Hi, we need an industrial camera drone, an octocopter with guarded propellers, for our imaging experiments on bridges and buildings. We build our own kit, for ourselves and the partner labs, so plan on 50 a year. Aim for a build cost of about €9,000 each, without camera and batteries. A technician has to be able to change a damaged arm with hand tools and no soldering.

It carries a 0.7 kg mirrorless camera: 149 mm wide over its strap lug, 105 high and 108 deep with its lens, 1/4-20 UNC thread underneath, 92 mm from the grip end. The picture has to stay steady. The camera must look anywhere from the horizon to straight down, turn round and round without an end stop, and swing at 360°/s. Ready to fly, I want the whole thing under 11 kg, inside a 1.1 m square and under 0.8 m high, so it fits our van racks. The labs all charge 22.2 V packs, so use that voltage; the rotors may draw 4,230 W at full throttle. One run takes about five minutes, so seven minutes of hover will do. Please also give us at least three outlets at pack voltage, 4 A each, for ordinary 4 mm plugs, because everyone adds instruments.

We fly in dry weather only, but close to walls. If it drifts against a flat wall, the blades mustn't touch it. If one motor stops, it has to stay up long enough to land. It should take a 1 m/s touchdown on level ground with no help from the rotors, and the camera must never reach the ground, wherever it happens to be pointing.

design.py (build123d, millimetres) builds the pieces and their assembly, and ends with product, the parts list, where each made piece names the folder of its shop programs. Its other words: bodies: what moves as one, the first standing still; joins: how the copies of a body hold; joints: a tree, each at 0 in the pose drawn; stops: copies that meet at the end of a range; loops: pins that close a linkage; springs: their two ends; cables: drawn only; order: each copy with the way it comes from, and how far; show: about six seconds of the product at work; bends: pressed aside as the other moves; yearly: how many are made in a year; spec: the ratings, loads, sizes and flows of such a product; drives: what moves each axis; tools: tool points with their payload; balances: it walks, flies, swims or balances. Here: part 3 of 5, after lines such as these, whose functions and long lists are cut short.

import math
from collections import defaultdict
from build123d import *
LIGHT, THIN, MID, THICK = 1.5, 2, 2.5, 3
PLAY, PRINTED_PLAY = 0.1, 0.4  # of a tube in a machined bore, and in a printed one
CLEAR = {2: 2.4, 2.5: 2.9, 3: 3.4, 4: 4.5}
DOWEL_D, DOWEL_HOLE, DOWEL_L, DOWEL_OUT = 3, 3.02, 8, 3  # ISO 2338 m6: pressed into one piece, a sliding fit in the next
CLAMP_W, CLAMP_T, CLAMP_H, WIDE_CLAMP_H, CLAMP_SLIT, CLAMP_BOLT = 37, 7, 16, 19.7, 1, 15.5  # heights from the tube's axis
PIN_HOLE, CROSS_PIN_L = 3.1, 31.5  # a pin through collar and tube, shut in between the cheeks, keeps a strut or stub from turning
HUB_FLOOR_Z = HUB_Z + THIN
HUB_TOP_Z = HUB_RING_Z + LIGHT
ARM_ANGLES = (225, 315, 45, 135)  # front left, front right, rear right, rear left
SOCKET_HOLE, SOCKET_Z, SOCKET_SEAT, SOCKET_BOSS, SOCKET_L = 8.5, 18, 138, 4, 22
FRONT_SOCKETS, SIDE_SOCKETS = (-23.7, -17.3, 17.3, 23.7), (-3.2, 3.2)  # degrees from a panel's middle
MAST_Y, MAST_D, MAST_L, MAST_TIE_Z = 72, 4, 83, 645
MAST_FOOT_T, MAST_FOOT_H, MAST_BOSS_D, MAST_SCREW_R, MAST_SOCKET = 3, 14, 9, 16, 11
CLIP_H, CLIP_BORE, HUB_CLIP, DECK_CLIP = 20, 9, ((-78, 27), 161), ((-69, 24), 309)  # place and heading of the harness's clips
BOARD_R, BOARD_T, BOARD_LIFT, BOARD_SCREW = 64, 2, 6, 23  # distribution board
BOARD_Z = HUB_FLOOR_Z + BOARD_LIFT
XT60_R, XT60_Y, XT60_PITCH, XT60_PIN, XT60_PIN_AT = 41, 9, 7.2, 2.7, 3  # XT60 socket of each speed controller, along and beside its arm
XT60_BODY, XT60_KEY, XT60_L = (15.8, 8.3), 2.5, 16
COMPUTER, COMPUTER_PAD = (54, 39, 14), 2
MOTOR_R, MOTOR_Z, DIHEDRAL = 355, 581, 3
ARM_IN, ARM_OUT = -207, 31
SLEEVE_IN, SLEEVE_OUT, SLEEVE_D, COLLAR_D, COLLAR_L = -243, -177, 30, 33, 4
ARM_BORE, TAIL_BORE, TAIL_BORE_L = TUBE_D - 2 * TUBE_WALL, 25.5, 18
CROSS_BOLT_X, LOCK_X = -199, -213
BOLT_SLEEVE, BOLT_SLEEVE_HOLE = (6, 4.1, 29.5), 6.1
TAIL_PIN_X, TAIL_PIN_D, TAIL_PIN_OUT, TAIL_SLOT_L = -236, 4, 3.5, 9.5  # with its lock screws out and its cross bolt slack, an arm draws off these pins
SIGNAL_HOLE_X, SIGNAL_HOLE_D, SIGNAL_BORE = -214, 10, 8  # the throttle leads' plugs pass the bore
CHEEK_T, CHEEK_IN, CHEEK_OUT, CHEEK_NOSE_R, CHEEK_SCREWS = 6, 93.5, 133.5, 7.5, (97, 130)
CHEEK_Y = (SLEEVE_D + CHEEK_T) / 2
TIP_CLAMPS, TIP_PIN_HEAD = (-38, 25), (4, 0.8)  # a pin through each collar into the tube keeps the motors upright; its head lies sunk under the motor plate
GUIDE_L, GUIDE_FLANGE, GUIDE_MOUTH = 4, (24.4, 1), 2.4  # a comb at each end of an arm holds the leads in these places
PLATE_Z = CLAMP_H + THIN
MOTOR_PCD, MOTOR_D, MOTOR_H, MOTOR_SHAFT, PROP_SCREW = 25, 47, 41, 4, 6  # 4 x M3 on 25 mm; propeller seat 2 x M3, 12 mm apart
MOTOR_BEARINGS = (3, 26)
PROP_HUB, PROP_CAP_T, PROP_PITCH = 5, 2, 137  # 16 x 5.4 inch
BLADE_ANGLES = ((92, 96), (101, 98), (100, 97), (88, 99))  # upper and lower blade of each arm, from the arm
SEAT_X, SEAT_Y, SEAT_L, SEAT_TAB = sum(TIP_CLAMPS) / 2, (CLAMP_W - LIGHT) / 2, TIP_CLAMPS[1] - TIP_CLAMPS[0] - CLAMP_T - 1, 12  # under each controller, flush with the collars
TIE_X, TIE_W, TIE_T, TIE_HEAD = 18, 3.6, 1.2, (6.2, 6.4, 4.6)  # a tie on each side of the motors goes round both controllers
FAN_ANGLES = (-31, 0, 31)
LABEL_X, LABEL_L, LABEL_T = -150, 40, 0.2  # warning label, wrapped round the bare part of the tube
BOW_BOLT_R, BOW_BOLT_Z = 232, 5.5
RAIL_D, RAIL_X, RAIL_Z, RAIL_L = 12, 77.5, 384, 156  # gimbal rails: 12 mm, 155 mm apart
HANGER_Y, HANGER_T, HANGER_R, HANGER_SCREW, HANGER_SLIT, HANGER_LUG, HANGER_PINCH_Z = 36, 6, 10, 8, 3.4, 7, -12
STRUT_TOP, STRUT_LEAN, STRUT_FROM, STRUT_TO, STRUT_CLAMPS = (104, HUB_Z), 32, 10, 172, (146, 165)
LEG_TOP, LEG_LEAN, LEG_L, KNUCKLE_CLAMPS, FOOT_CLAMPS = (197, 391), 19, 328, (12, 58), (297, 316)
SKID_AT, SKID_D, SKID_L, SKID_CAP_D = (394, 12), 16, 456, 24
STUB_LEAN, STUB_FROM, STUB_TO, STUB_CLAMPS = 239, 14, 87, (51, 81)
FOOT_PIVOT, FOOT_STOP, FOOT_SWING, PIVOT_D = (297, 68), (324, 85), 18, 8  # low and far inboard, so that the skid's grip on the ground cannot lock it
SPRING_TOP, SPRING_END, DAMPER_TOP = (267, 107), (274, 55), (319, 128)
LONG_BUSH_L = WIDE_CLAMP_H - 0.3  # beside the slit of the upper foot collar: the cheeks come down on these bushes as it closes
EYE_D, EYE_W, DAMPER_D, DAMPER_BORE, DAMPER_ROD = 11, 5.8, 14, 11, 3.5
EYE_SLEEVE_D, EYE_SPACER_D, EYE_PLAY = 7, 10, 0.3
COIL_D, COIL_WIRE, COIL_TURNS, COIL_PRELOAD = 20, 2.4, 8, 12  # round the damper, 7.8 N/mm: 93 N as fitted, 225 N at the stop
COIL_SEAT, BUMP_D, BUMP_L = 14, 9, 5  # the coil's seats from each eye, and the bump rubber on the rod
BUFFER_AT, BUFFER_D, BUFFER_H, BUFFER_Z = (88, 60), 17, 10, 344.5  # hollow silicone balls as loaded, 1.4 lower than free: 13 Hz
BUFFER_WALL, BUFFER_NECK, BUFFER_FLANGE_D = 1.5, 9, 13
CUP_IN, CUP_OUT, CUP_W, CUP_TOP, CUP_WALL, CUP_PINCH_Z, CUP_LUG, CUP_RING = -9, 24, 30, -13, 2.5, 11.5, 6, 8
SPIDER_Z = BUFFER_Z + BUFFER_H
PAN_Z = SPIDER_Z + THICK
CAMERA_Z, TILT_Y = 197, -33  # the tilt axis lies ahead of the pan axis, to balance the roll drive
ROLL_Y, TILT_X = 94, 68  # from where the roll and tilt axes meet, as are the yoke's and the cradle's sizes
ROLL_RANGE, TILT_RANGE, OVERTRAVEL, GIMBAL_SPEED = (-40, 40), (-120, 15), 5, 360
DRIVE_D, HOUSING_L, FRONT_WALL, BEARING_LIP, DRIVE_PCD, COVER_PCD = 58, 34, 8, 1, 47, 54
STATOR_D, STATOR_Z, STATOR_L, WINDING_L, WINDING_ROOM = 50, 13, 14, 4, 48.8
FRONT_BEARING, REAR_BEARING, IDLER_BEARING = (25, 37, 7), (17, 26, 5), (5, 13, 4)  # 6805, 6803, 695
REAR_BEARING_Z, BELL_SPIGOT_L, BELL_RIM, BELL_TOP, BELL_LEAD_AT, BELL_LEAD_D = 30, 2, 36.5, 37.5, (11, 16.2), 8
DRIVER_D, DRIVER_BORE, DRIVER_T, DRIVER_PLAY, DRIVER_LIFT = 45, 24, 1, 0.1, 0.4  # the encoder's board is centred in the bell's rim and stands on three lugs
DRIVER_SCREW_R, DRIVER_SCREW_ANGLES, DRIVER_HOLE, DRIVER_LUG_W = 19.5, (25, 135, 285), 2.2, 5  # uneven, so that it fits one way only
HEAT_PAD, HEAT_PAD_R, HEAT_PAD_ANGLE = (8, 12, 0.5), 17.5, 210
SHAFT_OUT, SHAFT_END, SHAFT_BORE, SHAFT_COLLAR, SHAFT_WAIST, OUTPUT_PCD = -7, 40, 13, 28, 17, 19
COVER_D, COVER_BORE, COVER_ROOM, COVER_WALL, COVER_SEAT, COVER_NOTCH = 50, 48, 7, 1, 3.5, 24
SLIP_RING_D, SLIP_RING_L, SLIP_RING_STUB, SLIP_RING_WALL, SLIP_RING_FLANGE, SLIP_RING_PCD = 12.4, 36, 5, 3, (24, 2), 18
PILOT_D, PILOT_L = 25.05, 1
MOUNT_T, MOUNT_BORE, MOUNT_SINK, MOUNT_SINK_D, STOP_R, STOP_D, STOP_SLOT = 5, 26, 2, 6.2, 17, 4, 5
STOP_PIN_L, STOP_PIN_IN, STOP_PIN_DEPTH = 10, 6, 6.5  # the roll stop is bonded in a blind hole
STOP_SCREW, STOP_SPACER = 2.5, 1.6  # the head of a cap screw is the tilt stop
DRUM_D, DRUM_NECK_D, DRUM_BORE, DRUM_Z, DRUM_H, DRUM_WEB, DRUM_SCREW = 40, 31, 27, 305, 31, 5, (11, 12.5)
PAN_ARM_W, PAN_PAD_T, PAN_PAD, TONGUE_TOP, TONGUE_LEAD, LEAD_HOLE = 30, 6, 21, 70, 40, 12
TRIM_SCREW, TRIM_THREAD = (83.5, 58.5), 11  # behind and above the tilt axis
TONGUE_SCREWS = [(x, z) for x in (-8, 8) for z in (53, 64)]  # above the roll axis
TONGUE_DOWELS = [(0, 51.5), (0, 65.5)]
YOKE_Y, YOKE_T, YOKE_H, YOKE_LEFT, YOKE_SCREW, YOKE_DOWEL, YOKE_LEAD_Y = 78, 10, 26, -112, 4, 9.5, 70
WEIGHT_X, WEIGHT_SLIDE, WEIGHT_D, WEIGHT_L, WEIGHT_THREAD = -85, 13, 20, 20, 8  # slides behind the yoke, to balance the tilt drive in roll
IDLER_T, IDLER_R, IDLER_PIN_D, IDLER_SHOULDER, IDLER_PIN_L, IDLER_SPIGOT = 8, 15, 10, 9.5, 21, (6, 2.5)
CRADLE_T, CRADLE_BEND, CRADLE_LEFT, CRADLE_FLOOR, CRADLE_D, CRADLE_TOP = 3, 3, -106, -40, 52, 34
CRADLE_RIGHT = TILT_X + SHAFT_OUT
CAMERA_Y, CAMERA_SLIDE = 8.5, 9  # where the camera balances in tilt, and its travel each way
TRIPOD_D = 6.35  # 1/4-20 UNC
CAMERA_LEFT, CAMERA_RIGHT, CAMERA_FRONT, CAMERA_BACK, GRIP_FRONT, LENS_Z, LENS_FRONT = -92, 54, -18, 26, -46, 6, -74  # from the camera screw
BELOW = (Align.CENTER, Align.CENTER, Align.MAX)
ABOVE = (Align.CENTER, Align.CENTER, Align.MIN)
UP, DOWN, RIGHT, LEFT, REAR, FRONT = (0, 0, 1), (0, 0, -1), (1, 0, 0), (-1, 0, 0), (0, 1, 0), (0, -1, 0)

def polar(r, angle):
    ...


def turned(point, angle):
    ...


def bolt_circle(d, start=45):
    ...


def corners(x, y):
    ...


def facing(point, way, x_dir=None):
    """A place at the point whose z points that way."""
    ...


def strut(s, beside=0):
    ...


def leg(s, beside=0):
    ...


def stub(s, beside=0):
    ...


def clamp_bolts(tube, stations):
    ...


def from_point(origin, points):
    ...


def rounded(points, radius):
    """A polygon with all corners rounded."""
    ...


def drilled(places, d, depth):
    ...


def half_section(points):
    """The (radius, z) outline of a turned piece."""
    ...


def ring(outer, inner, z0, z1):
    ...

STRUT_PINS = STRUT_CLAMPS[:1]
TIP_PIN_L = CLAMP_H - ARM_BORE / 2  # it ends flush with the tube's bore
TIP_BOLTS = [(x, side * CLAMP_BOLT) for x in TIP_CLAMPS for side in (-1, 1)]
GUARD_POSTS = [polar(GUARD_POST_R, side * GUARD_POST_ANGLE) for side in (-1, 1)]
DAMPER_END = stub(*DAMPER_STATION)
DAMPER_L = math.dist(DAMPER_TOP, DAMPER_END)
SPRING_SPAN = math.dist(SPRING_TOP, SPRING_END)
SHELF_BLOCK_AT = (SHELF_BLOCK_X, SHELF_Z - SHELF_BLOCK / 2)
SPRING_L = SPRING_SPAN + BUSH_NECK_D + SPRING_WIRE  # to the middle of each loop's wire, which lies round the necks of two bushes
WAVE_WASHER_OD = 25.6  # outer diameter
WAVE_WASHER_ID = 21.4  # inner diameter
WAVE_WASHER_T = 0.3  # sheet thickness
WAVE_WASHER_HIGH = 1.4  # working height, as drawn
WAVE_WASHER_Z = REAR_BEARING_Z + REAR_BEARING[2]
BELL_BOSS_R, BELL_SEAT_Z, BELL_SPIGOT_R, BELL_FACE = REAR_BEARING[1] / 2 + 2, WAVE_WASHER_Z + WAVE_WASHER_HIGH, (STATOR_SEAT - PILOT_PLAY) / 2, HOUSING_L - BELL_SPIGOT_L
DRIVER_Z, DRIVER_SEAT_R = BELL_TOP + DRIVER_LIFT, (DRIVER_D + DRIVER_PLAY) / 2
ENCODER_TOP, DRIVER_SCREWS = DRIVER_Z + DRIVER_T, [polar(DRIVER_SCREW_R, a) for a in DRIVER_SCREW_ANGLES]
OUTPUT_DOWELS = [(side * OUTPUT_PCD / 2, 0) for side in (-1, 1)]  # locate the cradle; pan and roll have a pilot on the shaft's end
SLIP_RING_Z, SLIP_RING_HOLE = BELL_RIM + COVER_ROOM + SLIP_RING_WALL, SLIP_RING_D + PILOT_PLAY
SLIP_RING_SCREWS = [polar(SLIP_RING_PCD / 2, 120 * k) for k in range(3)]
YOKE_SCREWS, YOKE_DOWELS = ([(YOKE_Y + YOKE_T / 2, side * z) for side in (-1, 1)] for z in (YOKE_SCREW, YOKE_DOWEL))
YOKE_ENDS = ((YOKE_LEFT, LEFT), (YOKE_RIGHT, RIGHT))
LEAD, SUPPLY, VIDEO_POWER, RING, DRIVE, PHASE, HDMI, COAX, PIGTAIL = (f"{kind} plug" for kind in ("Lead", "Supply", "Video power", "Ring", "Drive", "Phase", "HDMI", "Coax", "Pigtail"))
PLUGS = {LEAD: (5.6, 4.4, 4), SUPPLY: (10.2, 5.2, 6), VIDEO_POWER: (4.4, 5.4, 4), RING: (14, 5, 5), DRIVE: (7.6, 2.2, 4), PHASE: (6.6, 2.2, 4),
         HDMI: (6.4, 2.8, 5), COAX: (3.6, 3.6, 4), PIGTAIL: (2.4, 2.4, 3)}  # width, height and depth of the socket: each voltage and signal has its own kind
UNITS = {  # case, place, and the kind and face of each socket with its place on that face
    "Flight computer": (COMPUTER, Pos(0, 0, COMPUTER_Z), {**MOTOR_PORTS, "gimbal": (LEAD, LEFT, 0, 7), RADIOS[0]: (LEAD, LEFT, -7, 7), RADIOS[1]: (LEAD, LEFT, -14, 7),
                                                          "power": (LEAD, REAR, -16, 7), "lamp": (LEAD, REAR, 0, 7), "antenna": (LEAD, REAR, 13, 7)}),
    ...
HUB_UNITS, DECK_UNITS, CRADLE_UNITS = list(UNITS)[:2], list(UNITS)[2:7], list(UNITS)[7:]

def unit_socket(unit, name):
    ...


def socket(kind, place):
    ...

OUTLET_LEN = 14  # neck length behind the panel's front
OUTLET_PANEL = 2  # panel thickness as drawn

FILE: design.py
def make_cable_clip():
    with BuildPart() as clip:  # the leads run along x
        Cylinder(6, 1.5, align=ABOVE)
        Cylinder(2, CLIP_H, align=ABOVE)
        with Locations((0, 0, CLIP_H)):
            Cylinder(CLIP_BORE / 2 + 1.2, 4.5, rotation=(0, 90, 0))
            Cylinder(CLIP_BORE / 2, 4.5, rotation=(0, 90, 0), mode=Mode.SUBTRACT)
    return clip.part


ANTENNA_R, ANTENNA_RIM = 32, 4


def make_antenna_base():
    with BuildPart() as base:
        revolve(half_section([(MAST_D / 2 + 0.05, -9), (4, -9), (4.5, -1), (24, 0), (ANTENNA_R, ANTENNA_RIM - 1), (ANTENNA_R, ANTENNA_RIM), (0, ANTENNA_RIM), (0, 0), (MAST_D / 2 + 0.05, 0)]), Axis.Z)
    return base.part


def make_antenna_dome():
    with BuildPart() as dome:
        with BuildSketch(Plane.XZ):
            with BuildLine():
                Polyline((0, 14), (0, ANTENNA_RIM), (ANTENNA_R, ANTENNA_RIM))
                Spline((ANTENNA_R, ANTENNA_RIM), (26, 9.5), (14, 13), (0, 14), tangents=((-0.3, 1), (-1, 0)))
            make_face()
        revolve(axis=Axis.Z)
    return dome.part


MAST_LEAD_TIED = (-1, -3.6)


def make_mast_tie():
    with BuildPart() as tie:
        for mode, grow in ((Mode.ADD, 1), (Mode.SUBTRACT, 0)):
            with BuildSketch():
                SlotCenterPoint(Vector(*MAST_LEAD_TIED) / 2, (0, 0), MAST_D + 2 * grow)
                if grow:
                    with Locations((4.3, -2)):
                        Rectangle(4.4, 3.6)
            extrude(amount=2.5, mode=mode)
    return tie.part


def make_lock_screw():
    with BuildPart() as screw:
        Cylinder(2, 10, align=BELOW)
        Cylinder(5.5, 6, align=ABOVE)
        chamfer(screw.edges().sort_by(Axis.Z)[-1], 0.8)
        with PolarLocations(5.9, 8):
            Cylinder(1, 6, align=ABOVE, mode=Mode.SUBTRACT)
    return screw.part


def damper_eye():
    with BuildPart(mode=Mode.PRIVATE) as eye:
        Cylinder(EYE_D / 2, EYE_W, rotation=(90, 0, 0))
        Cylinder((EYE_SLEEVE_D + PLAY) / 2, EYE_W, rotation=(90, 0, 0), mode=Mode.SUBTRACT)
    return eye.part


def damper_line(swing):
    """From the upper eye to the lower, with the foot swung by so many degrees."""
    return Vector(*FOOT_PIVOT) + Vector(*turned(from_point(FOOT_PIVOT, [DAMPER_END])[0], swing)) - Vector(*DAMPER_TOP)


DAMPER_STROKE, DAMPER_SWING = DAMPER_L - damper_line(FOOT_SWING).length, damper_line(0).get_angle(damper_line(FOOT_SWING))
DAMPER_BODY_L, PISTON_Z, PISTON_L = 45, 36, 4
DAMPER_THREAD, COLLAR_T, SEAT_Z, SEAT_T = (7, 24), 4, DAMPER_L - COIL_SEAT, 2


def make_damper_body():
    r, bore, rod = DAMPER_D / 2, DAMPER_BORE / 2, DAMPER_ROD / 2 + 0.04
    with BuildPart() as body:  # z runs from the upper eye to the lower; the piston on its guide is the foot's lower stop
        revolve(half_section([(0, EYE_D / 2 - 1), (2.5, EYE_D / 2 - 1), (2.5, 6), (r, DAMPER_THREAD[0]), (r, DAMPER_BODY_L - 4), (r - 2, DAMPER_BODY_L - 2), (r - 2, DAMPER_BODY_L), (rod, DAMPER_BODY_L),
                              (rod, PISTON_Z + PISTON_L), (bore, PISTON_Z + PISTON_L), (bore, PISTON_Z - DAMPER_STROKE), (0, PISTON_Z - DAMPER_STROKE)]), Axis.Z)
        add(damper_eye())
    return body.part


def make_damper_rod():
    rod, piston = DAMPER_ROD / 2, DAMPER_BORE / 2 - 0.04
    with BuildPart() as part:
        revolve(half_section([(0, PISTON_Z), (piston, PISTON_Z), (piston, PISTON_Z + PISTON_L), (rod, PISTON_Z + PISTON_L), (rod, SEAT_Z + SEAT_T), (2.6, SEAT_Z + SEAT_T),
                              (2.6, DAMPER_L - EYE_D / 2 + 1), (0, DAMPER_L - EYE_D / 2 + 1)]), Axis.Z)
        with Locations((0, 0, DAMPER_L)):
            add(damper_eye())
    return part.part


def make_damper_seat():
    rod, spigot = DAMPER_ROD / 2, COIL_D / 2 - COIL_WIRE - 0.3
    with BuildPart() as seat:
        revolve(half_section([(rod, -SEAT_T), (spigot, -SEAT_T), (spigot, 0), (COIL_D / 2, 0), (COIL_D / 2, SEAT_T / 2), (spigot, SEAT_T), (rod, SEAT_T)]), Axis.Z)
    return seat.part


def make_damper_collar():
    with BuildPart() as collar:  # sets the coil's preload
        add(ring(COIL_D, DAMPER_D, -COLLAR_T, 0))
        with PolarLocations(COIL_D / 2 + 0.5, 12):
            Cylinder(1, COLLAR_T, align=BELOW, mode=Mode.SUBTRACT)
    return collar.part


def make_skid_cap():
    r = SKID_CAP_D / 2
    with BuildPart() as cap:
        with BuildSketch(Plane.XZ):
            add(rounded([(-r, -17), (r, -17), (r, 8), (-r, 8)], 7))
            split(bisect_by=Plane.YZ)
        revolve(axis=Axis.Z)
        Cylinder(r - 2, 18, align=BELOW)
        Cylinder(SKID_D / 2 - 0.25, 18, align=BELOW, mode=Mode.SUBTRACT)  # stretched over the tube
    return cap.part


def make_buffer():
    neck, flange, seat = BUFFER_NECK / 2, BUFFER_FLANGE_D / 2, BUFFER_FLANGE_D / 2 - 0.5
    bore, low, high = neck - BUFFER_WALL, -CUP_WALL - BUFFER_WALL, BUFFER_H + THICK + BUFFER_WALL
    with BuildPart() as ball:  # buttoned into the housing's floor and the spider
        with BuildSketch(Plane.XZ):
            with BuildLine():
                Polyline((bore, BUFFER_WALL), (bore, low), (neck, low), (flange, -CUP_WALL - 0.7), (flange, -CUP_WALL), (neck, -CUP_WALL), (neck, 0), (seat, 0))
                ThreePointArc((seat, 0), (BUFFER_D / 2, BUFFER_H / 2), (seat, BUFFER_H))
                Polyline((seat, BUFFER_H), (neck, BUFFER_H), (neck, BUFFER_H + THICK), (flange, BUFFER_H + THICK), (flange, BUFFER_H + THICK + 0.7), (neck, high), (bore, high),
                         (bore, BUFFER_H - BUFFER_WALL))
                ThreePointArc((bore, BUFFER_H - BUFFER_WALL), (BUFFER_D / 2 - BUFFER_WALL, BUFFER_H / 2), (bore, BUFFER_WALL))
            make_face()
        revolve(axis=Axis.Z)
    return ball.part


GIMBAL_OD = 50  # stator's outer diameter
GIMBAL_STACK = 14  # length of the lamination stack
GIMBAL_LEN = 22  # stator's length over both end windings
GIMBAL_GAP_D = 35  # stator's inner diameter
GIMBAL_GAP = 0.6  # air gap between rotor and stator
GIMBAL_BORE = 26  # rotor's bore
GIMBAL_RIM = 1.6  # bare rim on the stack's end faces, outside the windings
GIMBAL_SLOTS = 18  # stator slots
GIMBAL_POLES = 20  # rotor poles


def make_gimbal_stack():
    with BuildPart() as stack:
        with Locations((0, 0, GIMBAL_STACK / 2)):
            Cylinder(GIMBAL_OD / 2, GIMBAL_STACK)
            Cylinder(GIMBAL_GAP_D / 2, GIMBAL_STACK, mode=Mode.SUBTRACT)
        with Locations((0, 0, GIMBAL_STACK / 2)):
            with PolarLocations(GIMBAL_GAP_D / 2, GIMBAL_SLOTS):
                Box(2.4, 1.2, GIMBAL_STACK, mode=Mode.SUBTRACT)  # slot mouths between the teeth
    return stack.part


def make_gimbal_windings():
    tall = (GIMBAL_LEN - GIMBAL_STACK) / 2
    outer, inner = GIMBAL_OD / 2 - GIMBAL_RIM, GIMBAL_GAP_D / 2 + 1.3
    with BuildPart() as windings:
        for z in (-tall / 2, GIMBAL_STACK + tall / 2):
            with Locations((0, 0, z)):
                Cylinder(outer, tall)
                Cylinder(inner, tall, mode=Mode.SUBTRACT)
        ends = windings.edges().filter_by(GeomType.CIRCLE).group_by(Axis.Z)
        chamfer(ends[0] + ends[-1], tall * 0.3)
        for z in (-tall, GIMBAL_STACK + tall):
            with Locations((0, 0, z)):
                with PolarLocations((outer + inner) / 2, GIMBAL_SLOTS):
                    Box(outer - inner + 2, 0.5 + GIMBAL_OD / 150, tall * 1.5, mode=Mode.SUBTRACT)  # between the coils
    return windings.part


def make_gimbal_rotor():
    outer = GIMBAL_GAP_D / 2 - GIMBAL_GAP
    with BuildPart() as rotor:
        with Locations((0, 0, GIMBAL_STACK / 2)):
            Cylinder(outer, GIMBAL_STACK + 4)  # the magnets stand 2 mm out at each end
            Cylinder(GIMBAL_BORE / 2, GIMBAL_STACK + 4, mode=Mode.SUBTRACT)
            with PolarLocations(outer, GIMBAL_POLES):
                Box((outer - GIMBAL_BORE / 2) * 1.1, 0.5, GIMBAL_STACK + 4, mode=Mode.SUBTRACT)  # between the magnets
    return rotor.part


def bearing_rings(bore, outside, width):
    r, big, parting, edge = bore / 2, outside / 2, bore / 2 + 0.16 * (outside - bore), 0.3
    inner = [(r + edge, 0), (parting, 0), (parting, width), (r + edge, width), (r, width - edge), (r, edge)]
    outer = [(parting + 0.05, 0), (big - edge, 0), (big, edge), (big, width - edge), (big - edge, width), (parting + 0.05, width)]
    return [revolve(half_section(section), Axis.Z) for section in (inner, outer)]


def wave_washer_helper(radius):
    turns = [math.radians(10 * i) for i in range(36)]
    wave = (WAVE_WASHER_HIGH - WAVE_WASHER_T) / 2
    return Edge.make_spline([(radius * math.cos(a), radius * math.sin(a), wave + wave * math.cos(3 * a)) for a in turns], periodic=True)


def make_wave_washer_washer():
    with BuildPart() as washer:
        sheet = Face.make_surface_from_curves(wave_washer_helper(WAVE_WASHER_ID / 2), wave_washer_helper(WAVE_WASHER_OD / 2))  # the waved underside
        extrude(sheet, amount=WAVE_WASHER_T, dir=(0, 0, 1))
    return washer.part


def make_encoder_magnet():
    return ring(22, REAR_BEARING[0] + 0.05, SHAFT_END - 2, SHAFT_END)


BOARD_SOCKET_H, BOARD_PLUG_Z = 3.7, 1.6
BOARD_SOCKETS = {kind: facing((x, y, ENCODER_TOP + BOARD_PLUG_Z), RIGHT, REAR) for kind, x, y in ((DRIVE, 18.5, -7.6), (PHASE, 2, 16.5))}  # both are entered from the side

def make_driver_board():
    with BuildPart() as board:
        add(ring(DRIVER_D, DRIVER_BORE, DRIVER_Z, ENCODER_TOP))
        drilled([Pos(x, y, ENCODER_TOP) for x, y in DRIVER_SCREWS], DRIVER_HOLE, DRIVER_T)
        with Locations((BELL_LEAD_AT[0] - BELL_LEAD_D / 2, BELL_LEAD_AT[1] - BELL_LEAD_D / 2, DRIVER_Z)):  # notch for the phase lead
            Box(20, 20, 2, align=(Align.MIN, Align.MIN, Align.MIN), mode=Mode.SUBTRACT)
        with Locations((-14.5, 0, ENCODER_TOP)):  # the sensor
            Box(4, 4, 1, align=ABOVE)
        for kind, place in BOARD_SOCKETS.items():
            with Locations(place * Pos(0, -BOARD_PLUG_Z)):
                Box(PLUGS[kind][0] + 1.8, BOARD_SOCKET_H, PLUGS[kind][2] + 2, align=(Align.CENTER, Align.MIN, Align.MAX))
            socket(kind, place)
    return board.part


def make_heat_pad():
    with BuildPart() as pad:  # under the board's power stage, squeezed by a fifth
        Box(*HEAT_PAD, align=ABOVE)
    return pad.part


def make_slip_ring_body():
    with BuildPart() as body:
        Cylinder(SLIP_RING_D / 2, SLIP_RING_L, align=BELOW)
        Cylinder(SLIP_RING_FLANGE[0] / 2, SLIP_RING_FLANGE[1], align=ABOVE)
        drilled([Pos(x, y, SLIP_RING_FLANGE[1]) for x, y in SLIP_RING_SCREWS], CLEAR[2], SLIP_RING_FLANGE[1])
        drilled([facing((0, 0, -SLIP_RING_L), DOWN)], 8.1, 10)
    return body.part


def make_slip_ring_rotor():
    with BuildPart() as rotor:
        with Locations((0, 0, 9.9 - SLIP_RING_L)):
            Cylinder(4, 9.9 + SLIP_RING_STUB, align=BELOW)
    return rotor.part


def make_slip_ring_coupling():
    """Rubber, squeezed between the shaft's bore and the slip ring's rotor."""
    with BuildPart() as sleeve:
        add(ring(SHAFT_BORE + 0.3, 7.7, -SLIP_RING_L - SLIP_RING_STUB, -SLIP_RING_L - 1))
        chamfer(sleeve.edges().filter_by(GeomType.CIRCLE), 0.5)
    return sleeve.part


BAYONET = [(0, -5), (21, -5), (21, -3), (19, -3), (19, 0)]
LENS_MOUNT = facing((0, CAMERA_FRONT - 4, LENS_Z), FRONT)
CAMERA_SOCKET = facing((-84, CAMERA_BACK, -15), REAR, LEFT)  # HDMI type D


def make_camera_body():
    shoulder = 37
    with BuildPart() as body:
        with BuildSketch(Plane.XZ.offset(-CAMERA_BACK)):
            add(rounded([(CAMERA_LEFT, CRADLE_FLOOR), (CAMERA_RIGHT, CRADLE_FLOOR), (CAMERA_RIGHT, shoulder - 8), (32, shoulder + 4), (-54, shoulder + 8), (CAMERA_LEFT, shoulder + 4)], 7))
        extrude(amount=CAMERA_BACK - CAMERA_FRONT)
        fillet(body.edges().group_by(Axis.Y)[0] + body.edges().group_by(Axis.Y)[-1], 4)
        with BuildPart() as grip:
            with BuildSketch(Plane.YZ.offset(CAMERA_LEFT + 1)):
                Polygon((GRIP_FRONT + 3, CRADLE_FLOOR + 1), (0, CRADLE_FLOOR + 1), (0, shoulder + 12), (GRIP_FRONT, shoulder + 4), align=None)
            extrude(amount=40)
            fillet(grip.edges(), 11)
        with BuildPart():  # viewfinder and flash
            for z, wide, front, back in ((shoulder - 6, 66, CAMERA_FRONT - 10, CAMERA_BACK + 8), (shoulder + 14, 50, CAMERA_FRONT - 9, CAMERA_BACK + 8),
                                         (shoulder + 26, 30, CAMERA_FRONT + 8, CAMERA_BACK + 2)):
                with BuildSketch(Plane.XY.offset(z)):
                    with Locations((0, (front + back) / 2)):
                        RectangleRounded(wide, back - front, 8)
            loft()
        with Locations((0, 12, shoulder + 26)):  # hot shoe
            Box(20, 20, 2, align=ABOVE)
        for x, y, d, top in ((-44, 4, 24, shoulder + 20), (38, 4, 19, shoulder + 12), (-72, -30, 11, shoulder + 10), (-74, 12, 16, shoulder + 12)):  # dials and shutter button
            with Locations((x, y, top)):
                Cylinder(d / 2, 16, align=BELOW)
        for x, z, d, out in ((41, 22, 7, 0.8), (39, -16, 9, 3)):  # focusing lamp and lens release
            with Locations(facing((x, CAMERA_FRONT, z), FRONT)):
                Cylinder(d / 2, 2 * out)
        with Locations(facing((CAMERA_RIGHT - 1, 0, shoulder - 12), FRONT)):  # strap lug
            Cylinder(3.5, 3)
        with Locations((-18, CAMERA_BACK, -6)):  # screen
            Box(86, 6, 56)
        with Locations(LENS_MOUNT):
            Cylinder(32, 8, align=BELOW)
            Cylinder(30, 12, align=ABOVE, mode=Mode.SUBTRACT)
            add(revolve(half_section(BAYONET + [(0, 0)]), Axis.Z, mode=Mode.PRIVATE), mode=Mode.SUBTRACT)
        drilled([facing((0, 0, CRADLE_FLOOR), DOWN)], TRIPOD_D, 6)
        socket(HDMI, CAMERA_SOCKET)
    return body.part


LENS_L = CAMERA_FRONT - 4 - LENS_FRONT


def make_camera_lens():
    with BuildPart() as lens:
        revolve(half_section([*BAYONET, (28, 0), (28, 12), (29, 13), (29, 22), (27.5, 23), (27.5, 26), (29, 27), (29, 42), (27, 44), (27, LENS_L - 1), (26, LENS_L), (23.5, LENS_L),
                              (23.5, LENS_L - 3), (19, LENS_L - 4), (15, LENS_L - 7.5), (15, LENS_L - 8), (16, LENS_L - 8), (16, LENS_L - 10), (0, LENS_L - 10)]), Axis.Z)
    return lens.part


def make_lens_glass():
    with BuildPart() as glass:
        with BuildSketch(Plane.XZ):
            with BuildLine():
                Polyline((0, LENS_L - 4.5), (0, LENS_L - 10), (16, LENS_L - 10), (16, LENS_L - 8), (14.5, LENS_L - 8))
                TangentArc((0, LENS_L - 4.5), (14.5, LENS_L - 8), tangent=(1, 0))
            make_face()
        revolve(axis=Axis.Z)
    return glass.part


def make_camera_screw():
    with BuildPart() as screw:  # 1/4-20 UNC
        Cylinder(TRIPOD_D / 2, 8, align=BELOW)
        Cylinder(6, 13, align=ABOVE)
        chamfer(screw.edges().sort_by(Axis.Z)[-1], 1.5)
        with PolarLocations(6.4, 8):
            Cylinder(1, 13, align=ABOVE, mode=Mode.SUBTRACT)
    return screw.part


def make_pad():
    with BuildPart() as pad:
        Box(10, 10, COMPUTER_PAD, align=ABOVE)
    return pad.part


def make_dowel(d, length):
    with BuildPart() as pin:
        Cylinder(d / 2, length, align=ABOVE)
        chamfer(pin.edges().filter_by(GeomType.CIRCLE), d / 10)
    return pin.part


HEADS = {"ISO7380": {2.5: (4.7, 1.4, 1.5), 3: (5.7, 1.65, 2), 4: (7.6, 2.2, 2.5)}, "ISO4762": {2: (3.8, 2, 1.5), 2.5: (4.5, 2.5, 2), 3: (5.5, 3, 2.5), 4: (7, 4, 3)}}  # across, high, key


def make_screw(standard, d, length):
    across, high, key = HEADS[standard][d]
    with BuildPart() as screw:
        with BuildSketch(Plane.XZ):
            with BuildLine():
                Polyline((0.3 * across, high), (0, high), (0, -length), (d / 2, -length), (d / 2, 0), (across / 2, 0), (across / 2, 0.15 * high))
                if standard == "ISO7380":
                    RadiusArc((across / 2, 0.15 * high), (0.3 * across, high), -across / 2)
                else:
                    Polyline((across / 2, 0.15 * high), (across / 2, high), (0.3 * across, high))
            make_face()
        revolve(axis=Axis.Z)
        with BuildSketch(Plane.XY.offset(high)):
            RegularPolygon(key / 2, 6, major_radius=False)
        extrude(amount=-0.6 * high, mode=Mode.SUBTRACT)
    return screw.part


def make_tapping_screw():
    with BuildPart() as screw:
        revolve(half_section([(0, -9.5), (0.3, -9.5), (1.45, -7.2), (1.45, 0), (2.75, 0), (2.75, 1.4), (1.8, 2.4), (0, 2.4)]), Axis.Z)
        with Locations((0, 0, 2.4)):
            for size in ((2.8, 0.7), (0.7, 2.8)):
                Box(*size, 1.4, align=BELOW, mode=Mode.SUBTRACT)
    return screw.part


def make_nut(d, flats, high, collar=0):
    with BuildPart() as nut:
        with BuildSketch():
            RegularPolygon(flats / 2, 6, major_radius=False)
        extrude(amount=high)
        Cylinder(0.47 * flats, high + collar, align=ABOVE)
        Cylinder(d / 2, high + collar, align=ABOVE, mode=Mode.SUBTRACT)
    return nut.part


# ================================================================ where each copy goes, and in what order
PLACES, BODIES = defaultdict(list), {"frame": []}
JOINS, JOINTS, DRIVES, STOPS, LOOPS, SPRINGS, BENDS, CABLES, ORDER = ([] for _ in range(9))


def spot(frame, point):
    return (frame * Pos(*point)).position


def heading(frame, way):
    return spot(frame, way) - frame.position


def listed(vector):
    return [round(v, 4) for v in vector]


def join(how, first, *others):
    JOINS.extend([first, other, how] for other in others)


def hinge(name, on, moves, frame, way=UP, **more):
    JOINTS.append({"name": name, "type": "hinge", "on": on, "moves": moves, "at": listed(frame.position), "axis": listed(heading(frame, way)), **more})


class Group:
    """Pieces that are put together aside, placed in one frame."""

    def __init__(self, name, frame=Location(), body="frame"):
        self.name, self.frame, self.body, self.steps = name, frame, body, []

    def copy(self, piece, place, body=None):
        PLACES[piece].append(self.frame * (place if isinstance(place, Location) else Pos(*place)))
        name = f"{piece}-{len(PLACES[piece])}"
        BODIES.setdefault(body or self.body, []).append(name)
        return name

    def step(self, names, way=None, **more):
        self.steps.append({"put": list(names), **({"from": listed(heading(self.frame, way)), "travel": 400} if way else {}), **more})
        return names

    def put(self, piece, place, way=None, body=None, **more):
        return self.step([self.copy(piece, place, body)], way, **more)[0]

    def put_all(self, piece, places, way, body=None, **more):
        return self.step([self.copy(piece, place, body) for place in places], way, **more)

    def screw(self, piece, points, way, body=None, **more):
        """Screws or nuts that bear at the points and come from that way."""
        return self.put_all(piece, [facing(p, way) for p in points], way, body, **more)

    def bolt(self, screw, nut, points, way, grip, body=None):
        back = -Vector(*way)
        self.screw(screw, points, way, body)
        self.screw(nut, [Vector(*p) + back * grip for p in points], tuple(back), body)

    def dowels(self, host, points, way, body=None):
        """Dowels pressed into the host at points on a face that looks that way."""
        join("press", host, *self.put_all("Dowel", [facing(p, way) * Pos(0, 0, DOWEL_OUT - DOWEL_L) for p in points], way, body, travel=20))

    def plug(self, kind, host, place, body=None):
        join("press", host, self.put(kind, place, tuple(heading(place, UP)), body, travel=PLUGS[kind][2] + 1))  # it latches in its socket and comes out by hand

    def take(self, group, way=None, **more):
        ORDER.append({"group": group.name, "steps": group.steps})
        self.step(["@" + group.name], way, **more)


def level(points, z):
    return [(x, y, z) for x, y in points]


def arm_frame(angle):
    return Rot(0, 0, angle) * Pos(MOTOR_R, 0, MOTOR_Z) * Rot(0, -DIHEDRAL, 0)


def rotor_name(k, lower):
    return f"{'lower' if lower else 'upper'} {('front left', 'front right', 'rear right', 'rear left')[k]} rotor"


def motor_frame(k, lower):
    return arm_frame(ARM_ANGLES[k]) * Rot(180 * lower, 0, 0) * Pos(0, 0, PLATE_Z)


def blade_turn(k, lower):
    return Rot(0, 0, BLADE_ANGLES[k][lower] * (-1) ** lower)


def build_motor(k, lower):
    rotor = rotor_name(k, lower)
    g = Group(rotor + " motor", motor_frame(k, lower))
    g.put("Motor plate", (0, 0, -THIN))
    unit = [g.copy("Motor base", (0, 0, 0)), g.copy("Motor stator", (0, 0, 0)), g.copy("Motor bell", blade_turn(k, lower), rotor), g.copy("Motor magnets", (0, 0, 0), rotor),
            *[g.copy("Motor bearing", (0, 0, z)) for z in MOTOR_BEARINGS]]
    g.step(unit, UP)
    g.screw("Screw M3x8", level(bolt_circle(MOTOR_PCD, 0), -THIN), DOWN)
    hinge(rotor, "frame", rotor, g.frame)
    DRIVES.append({"joint": rotor, "by": unit[1:3], "rated": 0.6, "peak": 0.9, "speed": 6900 * 6, "brake": False})
    return g


def build_arm(k):
    g = Group(f"arm {k + 1}", arm_frame(ARM_ANGLES[k]))
    axial = lambda x: facing((x, 0, 0), RIGHT, DOWN)
    arm = g.put("Arm tube", axial(ARM_IN))
    join("glue", arm, g.put("Warning label", axial(LABEL_X), LEFT))  # self-adhesive
    sleeve = g.put("Arm sleeve", axial(SLEEVE_IN), LEFT)
    join("glue", arm, sleeve)
    join("press", sleeve, g.put("Signal bush", (SIGNAL_HOLE_X, 0, SLEEVE_D / 2), UP))
    clamps = [g.put("Tube clamp", facing((x, 0, 0), RIGHT, REAR), RIGHT) for x in TIP_CLAMPS]
    join("clamp", arm, *clamps)
    g.put_all("Tip pin", [(x, 0, CLAMP_H - TIP_PIN_L) for x in TIP_CLAMPS], UP)
    g.take(build_motor(k, 1), DOWN)
    fans = [Rot(0, 0, a) * Rot(90, 0, 0) for a in FAN_ANGLES]
    trusses = g.put_all("Guard truss", fans, UP)
    g.put_all("Guard post", level(GUARD_POSTS, -CLAMP_H), UP)
    seats = g.put_all("Controller seat", [facing((SEAT_X, side * SEAT_Y, 0), REAR, RIGHT) for side in (-1, 1)], UP)
    g.take(build_motor(k, 0), UP)
    g.bolt("Bolt M3x45", "Lock nut M3", level(TIP_BOLTS, PLATE_Z), UP, 2 * PLATE_Z)
    for way in (UP, DOWN):
        g.screw("Screw M3x8", level(GUARD_POSTS, way[2] * PLATE_Z), way)
    controllers = [g.put("Speed controller", facing((0, side * CLAMP_W / 2, 0), (0, side, 0), RIGHT), (0, side, 0)) for side in (-1, 1)]
    for controller, seat in zip(controllers, seats):
        join("glue", controller, seat)  # double-sided tape
    for side in (-1, 1):
        join("tie", g.put("Controller tie", (side * TIE_X, 0, 0), in_place="tied"), *controllers)
    sideways = [listed(heading(g.frame, move)) for move in ((GUIDE_L + 1, 0, 0), (0, 100, 0))]
    join("glue", arm, g.put("Lead guide", facing((ARM_OUT, 0, 0), RIGHT, REAR), path=sideways))
    join("glue", sleeve, g.put("Lead guide", facing((SLEEVE_IN + TAIL_BORE_L, 0, 0), LEFT, FRONT), LEFT))
    g.put("Bolt sleeve", facing((CROSS_BOLT_X, -BOLT_SLEEVE[2] / 2, 0), REAR), REAR)
    join("glue", g.put("Guard hoop", (0, 0, 0), RIGHT), *trusses)
    for fan in fans:
        g.put("Guard bow", fan * Pos(BOW_BOLT_R, 0, THIN / 2), tuple(heading(fan, RIGHT)))
        g.bolt("Screw M2.5x8", "Lock nut M2.5", [spot(fan, (BOW_BOLT_R, side * BOW_BOLT_Z, 1.5 * THIN)) for side in (-1, 1)], tuple(heading(fan, UP)), 2 * THIN)
    level_frame = g.frame.inverse() * Rot(0, 0, ARM_ANGLES[k])
    outside = CHEEK_Y + CHEEK_T / 2
    for side in (-1, 1):
        c = Group(f"{g.name} {'left' if side > 0 else 'right'} cheek", g.frame)
        cheek = c.put("Root cheek", level_frame * Pos(0, side * CHEEK_Y + CHEEK_T / 2, HUB_FLOOR_Z) * Rot(90, 0, 0))
        join("press", cheek, c.put("Tail pin", facing((TAIL_PIN_X, side * SLEEVE_D / 2, 0), (0, -side, 0)), (0, -side, 0)))
        g.take(c, (0, side, 0))
    head = (-1) ** k
    g.bolt("Bolt M4x50", "Lock nut M4", [(CROSS_BOLT_X, head * outside, 0)], (0, head, 0), 2 * outside)
    for side in (-1, 1):
        g.screw("Lock screw", [(LOCK_X, side * outside, 0)], (0, side, 0))
    return g


def fit_propellers(drone):
    for k in range(4):
        for lower in (0, 1):
            g = Group("", motor_frame(k, lower) * blade_turn(k, lower) * Pos(0, 0, MOTOR_H), rotor_name(k, lower))
            g.put("Lower propeller" if lower else "Upper propeller", Pos(0, 0, PROP_HUB / 2) * Rot(180 * lower, 0, 0), UP, travel=25)
            g.put("Propeller cap", (0, 0, PROP_HUB), UP, travel=25)
            g.screw("Screw M3x12", [(side * PROP_SCREW, 0, PROP_HUB + PROP_CAP_T) for side in (-1, 1)], UP, travel=25)
            drone.steps += g.steps


def in_leg(point, y=0):
    return point[0], y, point[1]


def tube_place(line, s):
    """On a leg tube's axis: z runs along the tube, y along the skid."""
    way = Vector(*in_leg(line(1))) - Vector(*in_leg(line(0)))
    return facing(in_leg(line(s)), way, Vector(*REAR).cross(way))


def cheek_place(origin, inner, side, sheet=THIN):
    return Pos(*in_leg(origin, inner + sheet if side > 0 else -inner)) * Rot(90, 0, 0)


def fit_clamps(g, piece, tube_copy, line, stations, end, pinned=(), turn=0):
    """Slides collars on from that end of a tube, in the order given, and pins those named."""
    join("clamp", tube_copy, *[g.put(piece, tube_place(line, s) * Rot(0, 0, turn), tuple(heading(tube_place(line, s), end))) for s in stations])
    for s in pinned:
        g.put("Cross pin", facing(in_leg(line(s), -CROSS_PIN_L / 2), REAR), FRONT)


def on_cheek(point, inner, side):
    """Standing on the inner face of the rear or the front cheek."""
    return facing(in_leg(point, side * inner), (0, -side, 0))


def build_leg(side_name, frame):
    foot, shell, rod = (f"{side_name} {part}" for part in ("foot", "damper", "damper rod"))
    r = Group(side_name + " rocker", frame, foot)
    skid = r.put("Skid tube", facing(in_leg(SKID_AT, -SKID_L / 2), REAR))
    tee = r.put("Skid tee", tube_place(stub, 0), REAR)
    for side in (-1, 1):
        join("press", skid, r.put("Skid cap", facing(in_leg(SKID_AT, side * SKID_L / 2), (0, side, 0)), (0, side, 0)))
    stub_tube = r.put("Stub tube", tube_place(stub, STUB_FROM), tuple(heading(tube_place(stub, 0), UP)))
    join("glue", tee, skid, stub_tube)
    fit_clamps(r, "Tube clamp", stub_tube, stub, STUB_CLAMPS, UP, STUB_CLAMPS, 180)  # the slits face away from the damper's sleeve, which would prop them open
    rocker = r.put("Rocker cheek", cheek_place(FOOT_PIVOT, CLAMP_H, 1, MID), REAR)
    for piece, point in (("Short eye bush", SPRING_END), ("Short eye sleeve", DAMPER_END), ("Short eye spacer", DAMPER_END)):
        r.put(piece, on_cheek(point, CLAMP_H, 1), FRONT)
    pull = Vector(*in_leg(SPRING_END)) - Vector(*in_leg(SPRING_TOP))
    hooked = facing(in_leg(SPRING_TOP), pull, Vector(*REAR).cross(pull)) * Pos(0, 0, (SPRING_SPAN - SPRING_L) / 2)
    spring = r.put("Foot spring", hooked, FRONT, "frame")
    push = Vector(*in_leg(DAMPER_END)) - Vector(*in_leg(DAMPER_TOP))
    damper_place = facing(in_leg(DAMPER_TOP), push, Vector(*REAR).cross(push))
    d = Group(shell, frame * damper_place, shell)
    damper = d.step([d.copy("Damper body", (0, 0, 0)), d.copy("Damper rod", (0, 0, 0), rod), d.copy("Damper seat", (0, 0, SEAT_Z), rod), d.copy("Bump rubber", (0, 0, SEAT_Z - SEAT_T), rod)])
    coil = d.put("Damper spring", (0, 0, COIL_SEAT), DOWN)
    d.put("Damper collar", (0, 0, COIL_SEAT), DOWN)
    r.take(d, FRONT)
    for piece, point in (("Short eye bush", SPRING_END), ("Short eye spacer", DAMPER_END)):
        r.put(piece, on_cheek(point, CLAMP_H, -1), FRONT)
    r.put("Rocker cheek", cheek_place(FOOT_PIVOT, CLAMP_H, -1, MID), FRONT)
    narrow, wide, knuckle = CLAMP_H + MID, WIDE_CLAMP_H + THIN, CLAMP_H + THIN
    r.bolt("Bolt M3x45", "Lock nut M3", [in_leg(p, -narrow) for p in clamp_bolts(stub, STUB_CLAMPS) + [SPRING_END, DAMPER_END]], FRONT, 2 * narrow)
    r.put("Pivot sleeve", facing(in_leg(FOOT_PIVOT, -WIDE_CLAMP_H), REAR), FRONT, "frame")
    r.put("Long eye sleeve", on_cheek(DAMPER_TOP, WIDE_CLAMP_H, 1), FRONT, "frame")
    for side in (-1, 1):
        r.put("Thrust washer", facing(in_leg(FOOT_PIVOT, side * narrow), (0, side, 0)), (0, side, 0))
        for piece, point, inner in (("Long eye bush", SPRING_TOP, LONG_BUSH_L), ("Long eye spacer", DAMPER_TOP, WIDE_CLAMP_H)):
            r.put(piece, on_cheek(point, inner, side), (0, side, 0), "frame")

    g = Group(side_name + " leg", frame)
    g.take(r)
    g.put("Foot cheek", cheek_place(FOOT_PIVOT, WIDE_CLAMP_H, 1), REAR)
    stop = g.put("Stop sleeve", facing(in_leg(FOOT_STOP, -WIDE_CLAMP_H), REAR), FRONT)
    t = Group(side_name + " leg tube", frame)
    leg_tube = t.put("Leg tube", tube_place(leg, 0))
    fit_clamps(t, "Wide tube clamp", leg_tube, leg, FOOT_CLAMPS, UP)
    fit_clamps(t, "Tube clamp", leg_tube, leg, KNUCKLE_CLAMPS[::-1], DOWN)
    g.take(t, tuple(heading(tube_place(leg, 0), DOWN)))
    g.put("Foot cheek", cheek_place(FOOT_PIVOT, WIDE_CLAMP_H, -1), FRONT)
    g.bolt("Bolt M3x50", "Lock nut M3", [in_leg(p, -wide) for p in clamp_bolts(leg, FOOT_CLAMPS) + [SPRING_TOP, DAMPER_TOP]], FRONT, 2 * wide)
    g.bolt("Bolt M4x50", "Lock nut M4", [in_leg(p, -wide) for p in (FOOT_PIVOT, FOOT_STOP)], FRONT, 2 * wide)
    g.put("Knuckle cheek", cheek_place(LEG_TOP, CLAMP_H, 1), REAR)
    s = Group(side_name + " strut", frame)
    g.strut = s.put("Strut tube", tube_place(strut, STRUT_FROM))
    fit_clamps(s, "Tube clamp", g.strut, strut, STRUT_CLAMPS, UP, STRUT_PINS)
    g.take(s, FRONT)
    g.put("Shelf block", Pos(*in_leg(SHELF_BLOCK_AT)) * Rot(90, 0, 0), FRONT)
    g.put("Knuckle cheek", cheek_place(LEG_TOP, CLAMP_H, -1), FRONT)
    g.bolt("Bolt M3x45", "Lock nut M3", [in_leg(p, -knuckle) for p in clamp_bolts(strut, STRUT_CLAMPS) + clamp_bolts(leg, KNUCKLE_CLAMPS)], FRONT, 2 * knuckle)
    for side in (-1, 1):
        g.screw("Screw M3x8", [in_leg(SHELF_BLOCK_AT, side * knuckle)], (0, side, 0))

    hinge(foot, "frame", foot, frame * Pos(*in_leg(FOOT_PIVOT)), FRONT, range=[0, FOOT_SWING])
    hinge(shell, "frame", shell, frame * Pos(*in_leg(DAMPER_TOP)), FRONT, range=[0, round(DAMPER_SWING, 2)])
    JOINTS.append({"name": rod, "type": "slide", "on": shell, "moves": rod, "at": listed(spot(frame, in_leg(DAMPER_END))),
                   "axis": listed(heading(frame * damper_place, DOWN)), "range": [0, round(DAMPER_STROKE, 2)]})
    LOOPS.append({"between": [rod, foot], "at": listed(spot(frame, in_leg(DAMPER_END))), "axis": listed(heading(frame, FRONT))})
    STOPS.extend([{"joint": foot, "at": 0, "between": [damper[1], damper[0]]}, {"joint": foot, "at": FOOT_SWING, "between": [rocker, stop]}])
    BENDS.append([damper[3], damper[0]])
    SPRINGS.append({"copy": coil, "from": [shell, listed(spot(d.frame, (0, 0, COIL_SEAT)))], "to": [rod, listed(spot(d.frame, (0, 0, SEAT_Z)))]})
    SPRINGS.append({"copy": spring, "from": ["frame", listed(spot(frame * hooked, (0, 0, 0)))], "to": [foot, listed(spot(frame * hooked, (0, 0, SPRING_L)))]})
    return g


PAN = Pos(0, 0, PAN_Z) * Rot(0, 0, 180)
CENTRE = Pos(0, TILT_Y, CAMERA_Z)
ROLL = CENTRE * facing((0, ROLL_Y, 0), REAR, UP)
TILT = CENTRE * facing((TILT_X, 0, 0), RIGHT, REAR)
CAMERA_PLACE = CENTRE * Pos(0, CAMERA_Y, 0)


def from_centre(points):
    return [spot(CENTRE, p) for p in points]


def build_drive(axis, frame, fixed, moving):
    s = Group(axis + " shaft", frame, moving)
    shaft, top = s.put("Drive shaft", (0, 0, 0)), (0, 0, SLIP_RING_Z)
    coupling = axis == "pan" and s.put("Slip ring coupling", top, DOWN)
    if axis == "tilt":
        s.dowels(shaft, level(OUTPUT_DOWELS, SHAFT_OUT), DOWN)
    front = s.step([s.copy("Front bearing inner", (0, 0, BEARING_LIP)), s.copy("Front bearing outer", (0, 0, BEARING_LIP), fixed)], DOWN)
    g = Group(axis + " drive", frame, fixed)
    housing = g.put("Drive housing", (0, 0, 0))
    g.take(s, UP)
    motor = g.step([g.copy(piece, (0, 0, STATOR_Z), body) for piece, body in (("Gimbal stator", fixed), ("Gimbal windings", fixed), ("Gimbal rotor", moving))], UP)
    rear = g.step([g.copy("Rear bearing inner", (0, 0, REAR_BEARING_Z), moving), g.copy("Rear bearing outer", (0, 0, REAR_BEARING_Z))], UP)
    g.put("Wave washer", (0, 0, WAVE_WASHER_Z), UP)
    b = Group(axis + " bell", frame, fixed)
    bell = b.put("End bell", (0, 0, 0))
    join("press", bell, b.put("Phase bush", facing((*BELL_LEAD_AT, BELL_FACE), DOWN), DOWN))
    g.take(b, UP)
    magnet = g.put("Encoder magnet", (0, 0, 0), UP, moving)
    join("glue", bell, g.put("Heat pad", Rot(0, 0, HEAT_PAD_ANGLE) * Pos(HEAT_PAD_R, 0, BELL_TOP), UP))  # it is tacky on one face
    board = g.put("Driver board", (0, 0, 0), UP)
    g.screw("Screw M2x5", level(DRIVER_SCREWS, ENCODER_TOP), UP)
    for kind, place in BOARD_SOCKETS.items():
        g.plug(kind, board, place)
    g.put("Slip ring cover" if axis == "pan" else "Drive cover", (0, 0, BELL_RIM), UP)
    g.screw("Screw M2x10", level(bolt_circle(COVER_PCD), BELL_RIM + COVER_SEAT), UP)
    if axis == "pan":
        slip = g.step([g.copy("Slip ring body", top), g.copy("Slip ring rotor", top, moving)], UP)
        g.screw("Screw M2x5", level(SLIP_RING_SCREWS, SLIP_RING_Z + SLIP_RING_FLANGE[1]), UP)
        join("press", coupling, shaft, slip[1])
    join("press", shaft, front[0], rear[0])
    join("glue", housing, motor[0], front[1])
    join("glue", shaft, motor[2], magnet)
    DRIVES.append({"joint": axis, "by": [motor[0], motor[2]], "rated": 0.42, "peak": 0.57, "speed": GIMBAL_SPEED, "brake": False})
    return g


def mount_screws(frame, depth):
    return [spot(frame, (x, y, -depth)) for x, y in bolt_circle(DRIVE_PCD)]


def output_screws(frame, grip):
    return [spot(frame, (x, y, SHAFT_OUT - grip)) for x, y in bolt_circle(OUTPUT_PCD)]


def fit_unit(g, unit, way):
    return g.put(unit, g.frame.inverse() * UNITS[unit][1], way)


def fit_plug(g, unit, name):
    g.plug(UNITS[unit][2][name][0], unit + "-1", g.frame.inverse() * UNITS[unit][1] * unit_socket(unit, name))


def plug_in(g, units, but=None):
    for unit in units:
        for name in UNITS[unit][2]:
            if name != but:
                fit_plug(g, unit, name)


def fit_bush(g, place, wall, body=None):
    join("press", wall, g.put("Lead bush", place, tuple(heading(place, UP)), body, travel=20))


def clip_place(clip, z):
    return Pos(*clip[0], z) * Rot(0, 0, clip[1])


def build_gimbal():
    c = Group("cradle", CENTRE, "cradle")
    cradle = c.put("Cradle", (0, 0, 0))
    c.put("Stop spacer", facing((CRADLE_RIGHT, 0, -STOP_R), RIGHT), RIGHT)
    c.screw("Tilt stop screw", [(CRADLE_RIGHT + STOP_SPACER, 0, -STOP_R)], RIGHT)
    pin = c.put("Idler pin", facing((CRADLE_LEFT, 0, 0), LEFT), LEFT)
    c.screw("Screw M4x8", [(CRADLE_LEFT + CRADLE_T, 0, 0)], RIGHT, travel=60)
    join("glue", cradle, *[fit_unit(c, unit, DOWN) for unit in CRADLE_UNITS])  # foam tape
    plug_in(c, CRADLE_UNITS)

    t = Group("tilt unit", body="yoke")
    t.take(build_drive("tilt", TILT, "yoke", "cradle"))
    fit_bush(t, TILT * Pos(YOKE_LEAD_Y, 0), t.put("Tilt arm", TILT * Rot(180, 0, 0), LEFT))
    t.screw("Screw M3x8", mount_screws(TILT, MOUNT_T - MOUNT_SINK), LEFT)
    t.take(c, LEFT)
    t.screw("Screw M3x10", output_screws(TILT, CRADLE_T), LEFT, "cradle", travel=60)
    fit_bush(t, CENTRE * facing((CRADLE_RIGHT - CRADLE_T, 0, 0), LEFT), cradle, "cradle")

    r = Group("roll unit", body="pan arm")
    r.take(build_drive("roll", ROLL, "pan arm", "yoke"))
    fit_bush(r, ROLL * Pos(TONGUE_LEAD, 0, -MOUNT_T) * Rot(180, 0, 0), r.put("Roll mount", ROLL * Rot(180, 0, 0), FRONT))
    r.screw("Screw M3x8", mount_screws(ROLL, MOUNT_T - MOUNT_SINK), FRONT)
    b = Group("yoke bar", CENTRE, "yoke")
    bar = b.put("Yoke bar", facing((0, YOKE_Y, 0), REAR, RIGHT))
    join("glue", bar, b.put("Roll stop pin", facing((-STOP_R, YOKE_Y + YOKE_T - STOP_PIN_IN, 0), REAR), REAR))  # retaining compound
    r.take(b, FRONT)
    r.screw("Screw M3x16", output_screws(ROLL, YOKE_T - PILOT_L), FRONT, "yoke")
    fit_bush(r, CENTRE * facing((0, YOKE_Y, 0), FRONT), bar, "yoke")
    for x, way in YOKE_ENDS:
        r.dowels(bar, from_centre((x, y, z) for y, z in YOKE_DOWELS), way, "yoke")
    r.put("Roll weight", CENTRE * facing((WEIGHT_X, YOKE_Y + YOKE_T, 0), REAR), REAR, "yoke")
    r.screw("Screw M4x16", from_centre([(WEIGHT_X, YOKE_Y, 0)]), FRONT, "yoke")

    g = Group("gimbal")
    g.take(build_drive("pan", PAN, "frame", "pan arm"))
    g.put("Spider", (0, 0, SPIDER_Z), DOWN)
    g.screw("Screw M3x8", mount_screws(PAN, THICK), DOWN)
    g.put_all("Rubber buffer", level(corners(*BUFFER_AT), BUFFER_Z), DOWN)
    for side in (-1, 1):
        x, out, ys = side * RAIL_X, (side, 0, 0), (-1, 1)
        cups = g.put_all("Buffer housing", [Pos(x, j * BUFFER_AT[1], RAIL_Z) * Rot(0, 0, 90 - 90 * side) for j in ys], out)
        rail = g.copy("Rail", facing((x, -RAIL_L / 2, RAIL_Z), REAR))
        hangers = g.put_all("Rail hanger", [facing((x, j * HANGER_Y, RAIL_Z), (0, -side, 0), out) for j in ys], UP)
        g.step([rail], (0, -side, 0))
        join("clamp", rail, *cups, *hangers)
        g.screw("Screw M3x14", [(x + side * HANGER_LUG, j * HANGER_Y, RAIL_Z + HANGER_PINCH_Z) for j in ys], out)
        pinch = lambda i: [(x + i * side * CUP_LUG, j * BUFFER_AT[1], RAIL_Z + CUP_PINCH_Z) for j in ys]
        g.screw("Screw M3x18", pinch(1), out)
        g.screw("Lock nut M3", pinch(-1), (-side, 0, 0), travel=60)
    g.put("Pan drum", (0, 0, DRUM_Z), DOWN, "pan arm")
    g.screw("Screw M3x12", output_screws(PAN, DRUM_WEB), DOWN, "pan arm")
    arm = g.put("Pan arm", facing((0, 0, DRUM_Z), RIGHT, REAR), DOWN, "pan arm")
    g.screw("Screw M3x12", level(corners(*DRUM_SCREW), DRUM_Z - PAN_PAD_T), DOWN, "pan arm")
    fit_bush(g, facing((0, 0, DRUM_Z - PAN_PAD_T), DOWN), arm, "pan arm")
    for way in (LEFT, RIGHT):
        g.screw("Trim screw", from_centre([(way[0] * PAN_ARM_W / 2, *TRIM_SCREW)]), way, "pan arm")
    g.dowels(arm, from_centre((x, ROLL_Y - MOUNT_T, z) for x, z in TONGUE_DOWELS), REAR, "pan arm")
    g.take(r, REAR)
    g.screw("Screw M3x12", from_centre((x, ROLL_Y, z) for x, z in TONGUE_SCREWS), REAR, "pan arm")
    g.take(t, path=[[DOWEL_OUT + 0.5, 0, 0], [0, -300, 0]])
    g.screw("Screw M3x12", from_centre((TILT_X, y, z) for y, z in YOKE_SCREWS), RIGHT, "yoke")
    idler_place = CENTRE * facing((YOKE_LEFT, 0, 0), LEFT, REAR)
    idler = g.put("Idler arm", idler_place, LEFT, "yoke")
    g.screw("Screw M3x14", from_centre((YOKE_LEFT - IDLER_T, y, z) for y, z in YOKE_SCREWS), LEFT, "yoke")
    seat = idler_place * Pos(0, 0, IDLER_T - IDLER_BEARING[2])
    bearing = g.step([g.copy("Idler bearing inner", seat, "cradle"), g.copy("Idler bearing outer", seat, "yoke")], LEFT)
    join("press", pin, bearing[0])
    join("glue", idler, bearing[1])
    hinge("pan", "frame", "pan arm", PAN)
    hinge("roll", "pan arm", "yoke", ROLL, range=list(ROLL_RANGE))
    hinge("tilt", "yoke", "cradle", TILT, DOWN, range=list(TILT_RANGE))
    return g


MAST_Z = HUB_TOP_Z + MAST_FOOT_H - MAST_SOCKET
RIMS = (("Front rim", 270, FRONT_SOCKETS), ("Side rim", 0, SIDE_SOCKETS), ("Side rim", 180, SIDE_SOCKETS), ("Rear rim", 90, (0,)))

def socket_place(angle):
    return facing((*polar(SOCKET_SEAT, angle), HUB_FLOOR_Z + SOCKET_Z), polar(1, angle), UP)


def build_rim(piece, angle, sockets):
    g = Group(f"rim at {angle}", Rot(0, 0, angle))
    rim = g.put(piece, (0, 0, HUB_FLOOR_Z))
    for n, a in enumerate(sockets):
        place, out = socket_place(a), (*polar(1, a), 0)
        if len(sockets) == 1:
            join("glue", rim, g.put("Status lamp", place, out, travel=40))
        else:
            outlet = g.step([g.copy(("Red socket", "Black socket")[n % 2], place), g.copy("Socket contact", place)], out, travel=40)
            g.put("Socket nut", place * Pos(0, 0, OUTLET_PANEL - SOCKET_BOSS), tuple(-Vector(*out)), travel=40)
            join("press", outlet[1], g.put("Tab receptacle", place * Pos(0, 0, -OUTLET_LEN), tuple(-Vector(*out)), travel=20))  # sprung, pulled by hand
    return g


def motor_socket(k, side):
    return Rot(0, 0, ARM_ANGLES[k]) * facing((XT60_R + XT60_L, side * XT60_Y, BOARD_Z + BOARD_T + XT60_BODY[1] / 2), LEFT, REAR)
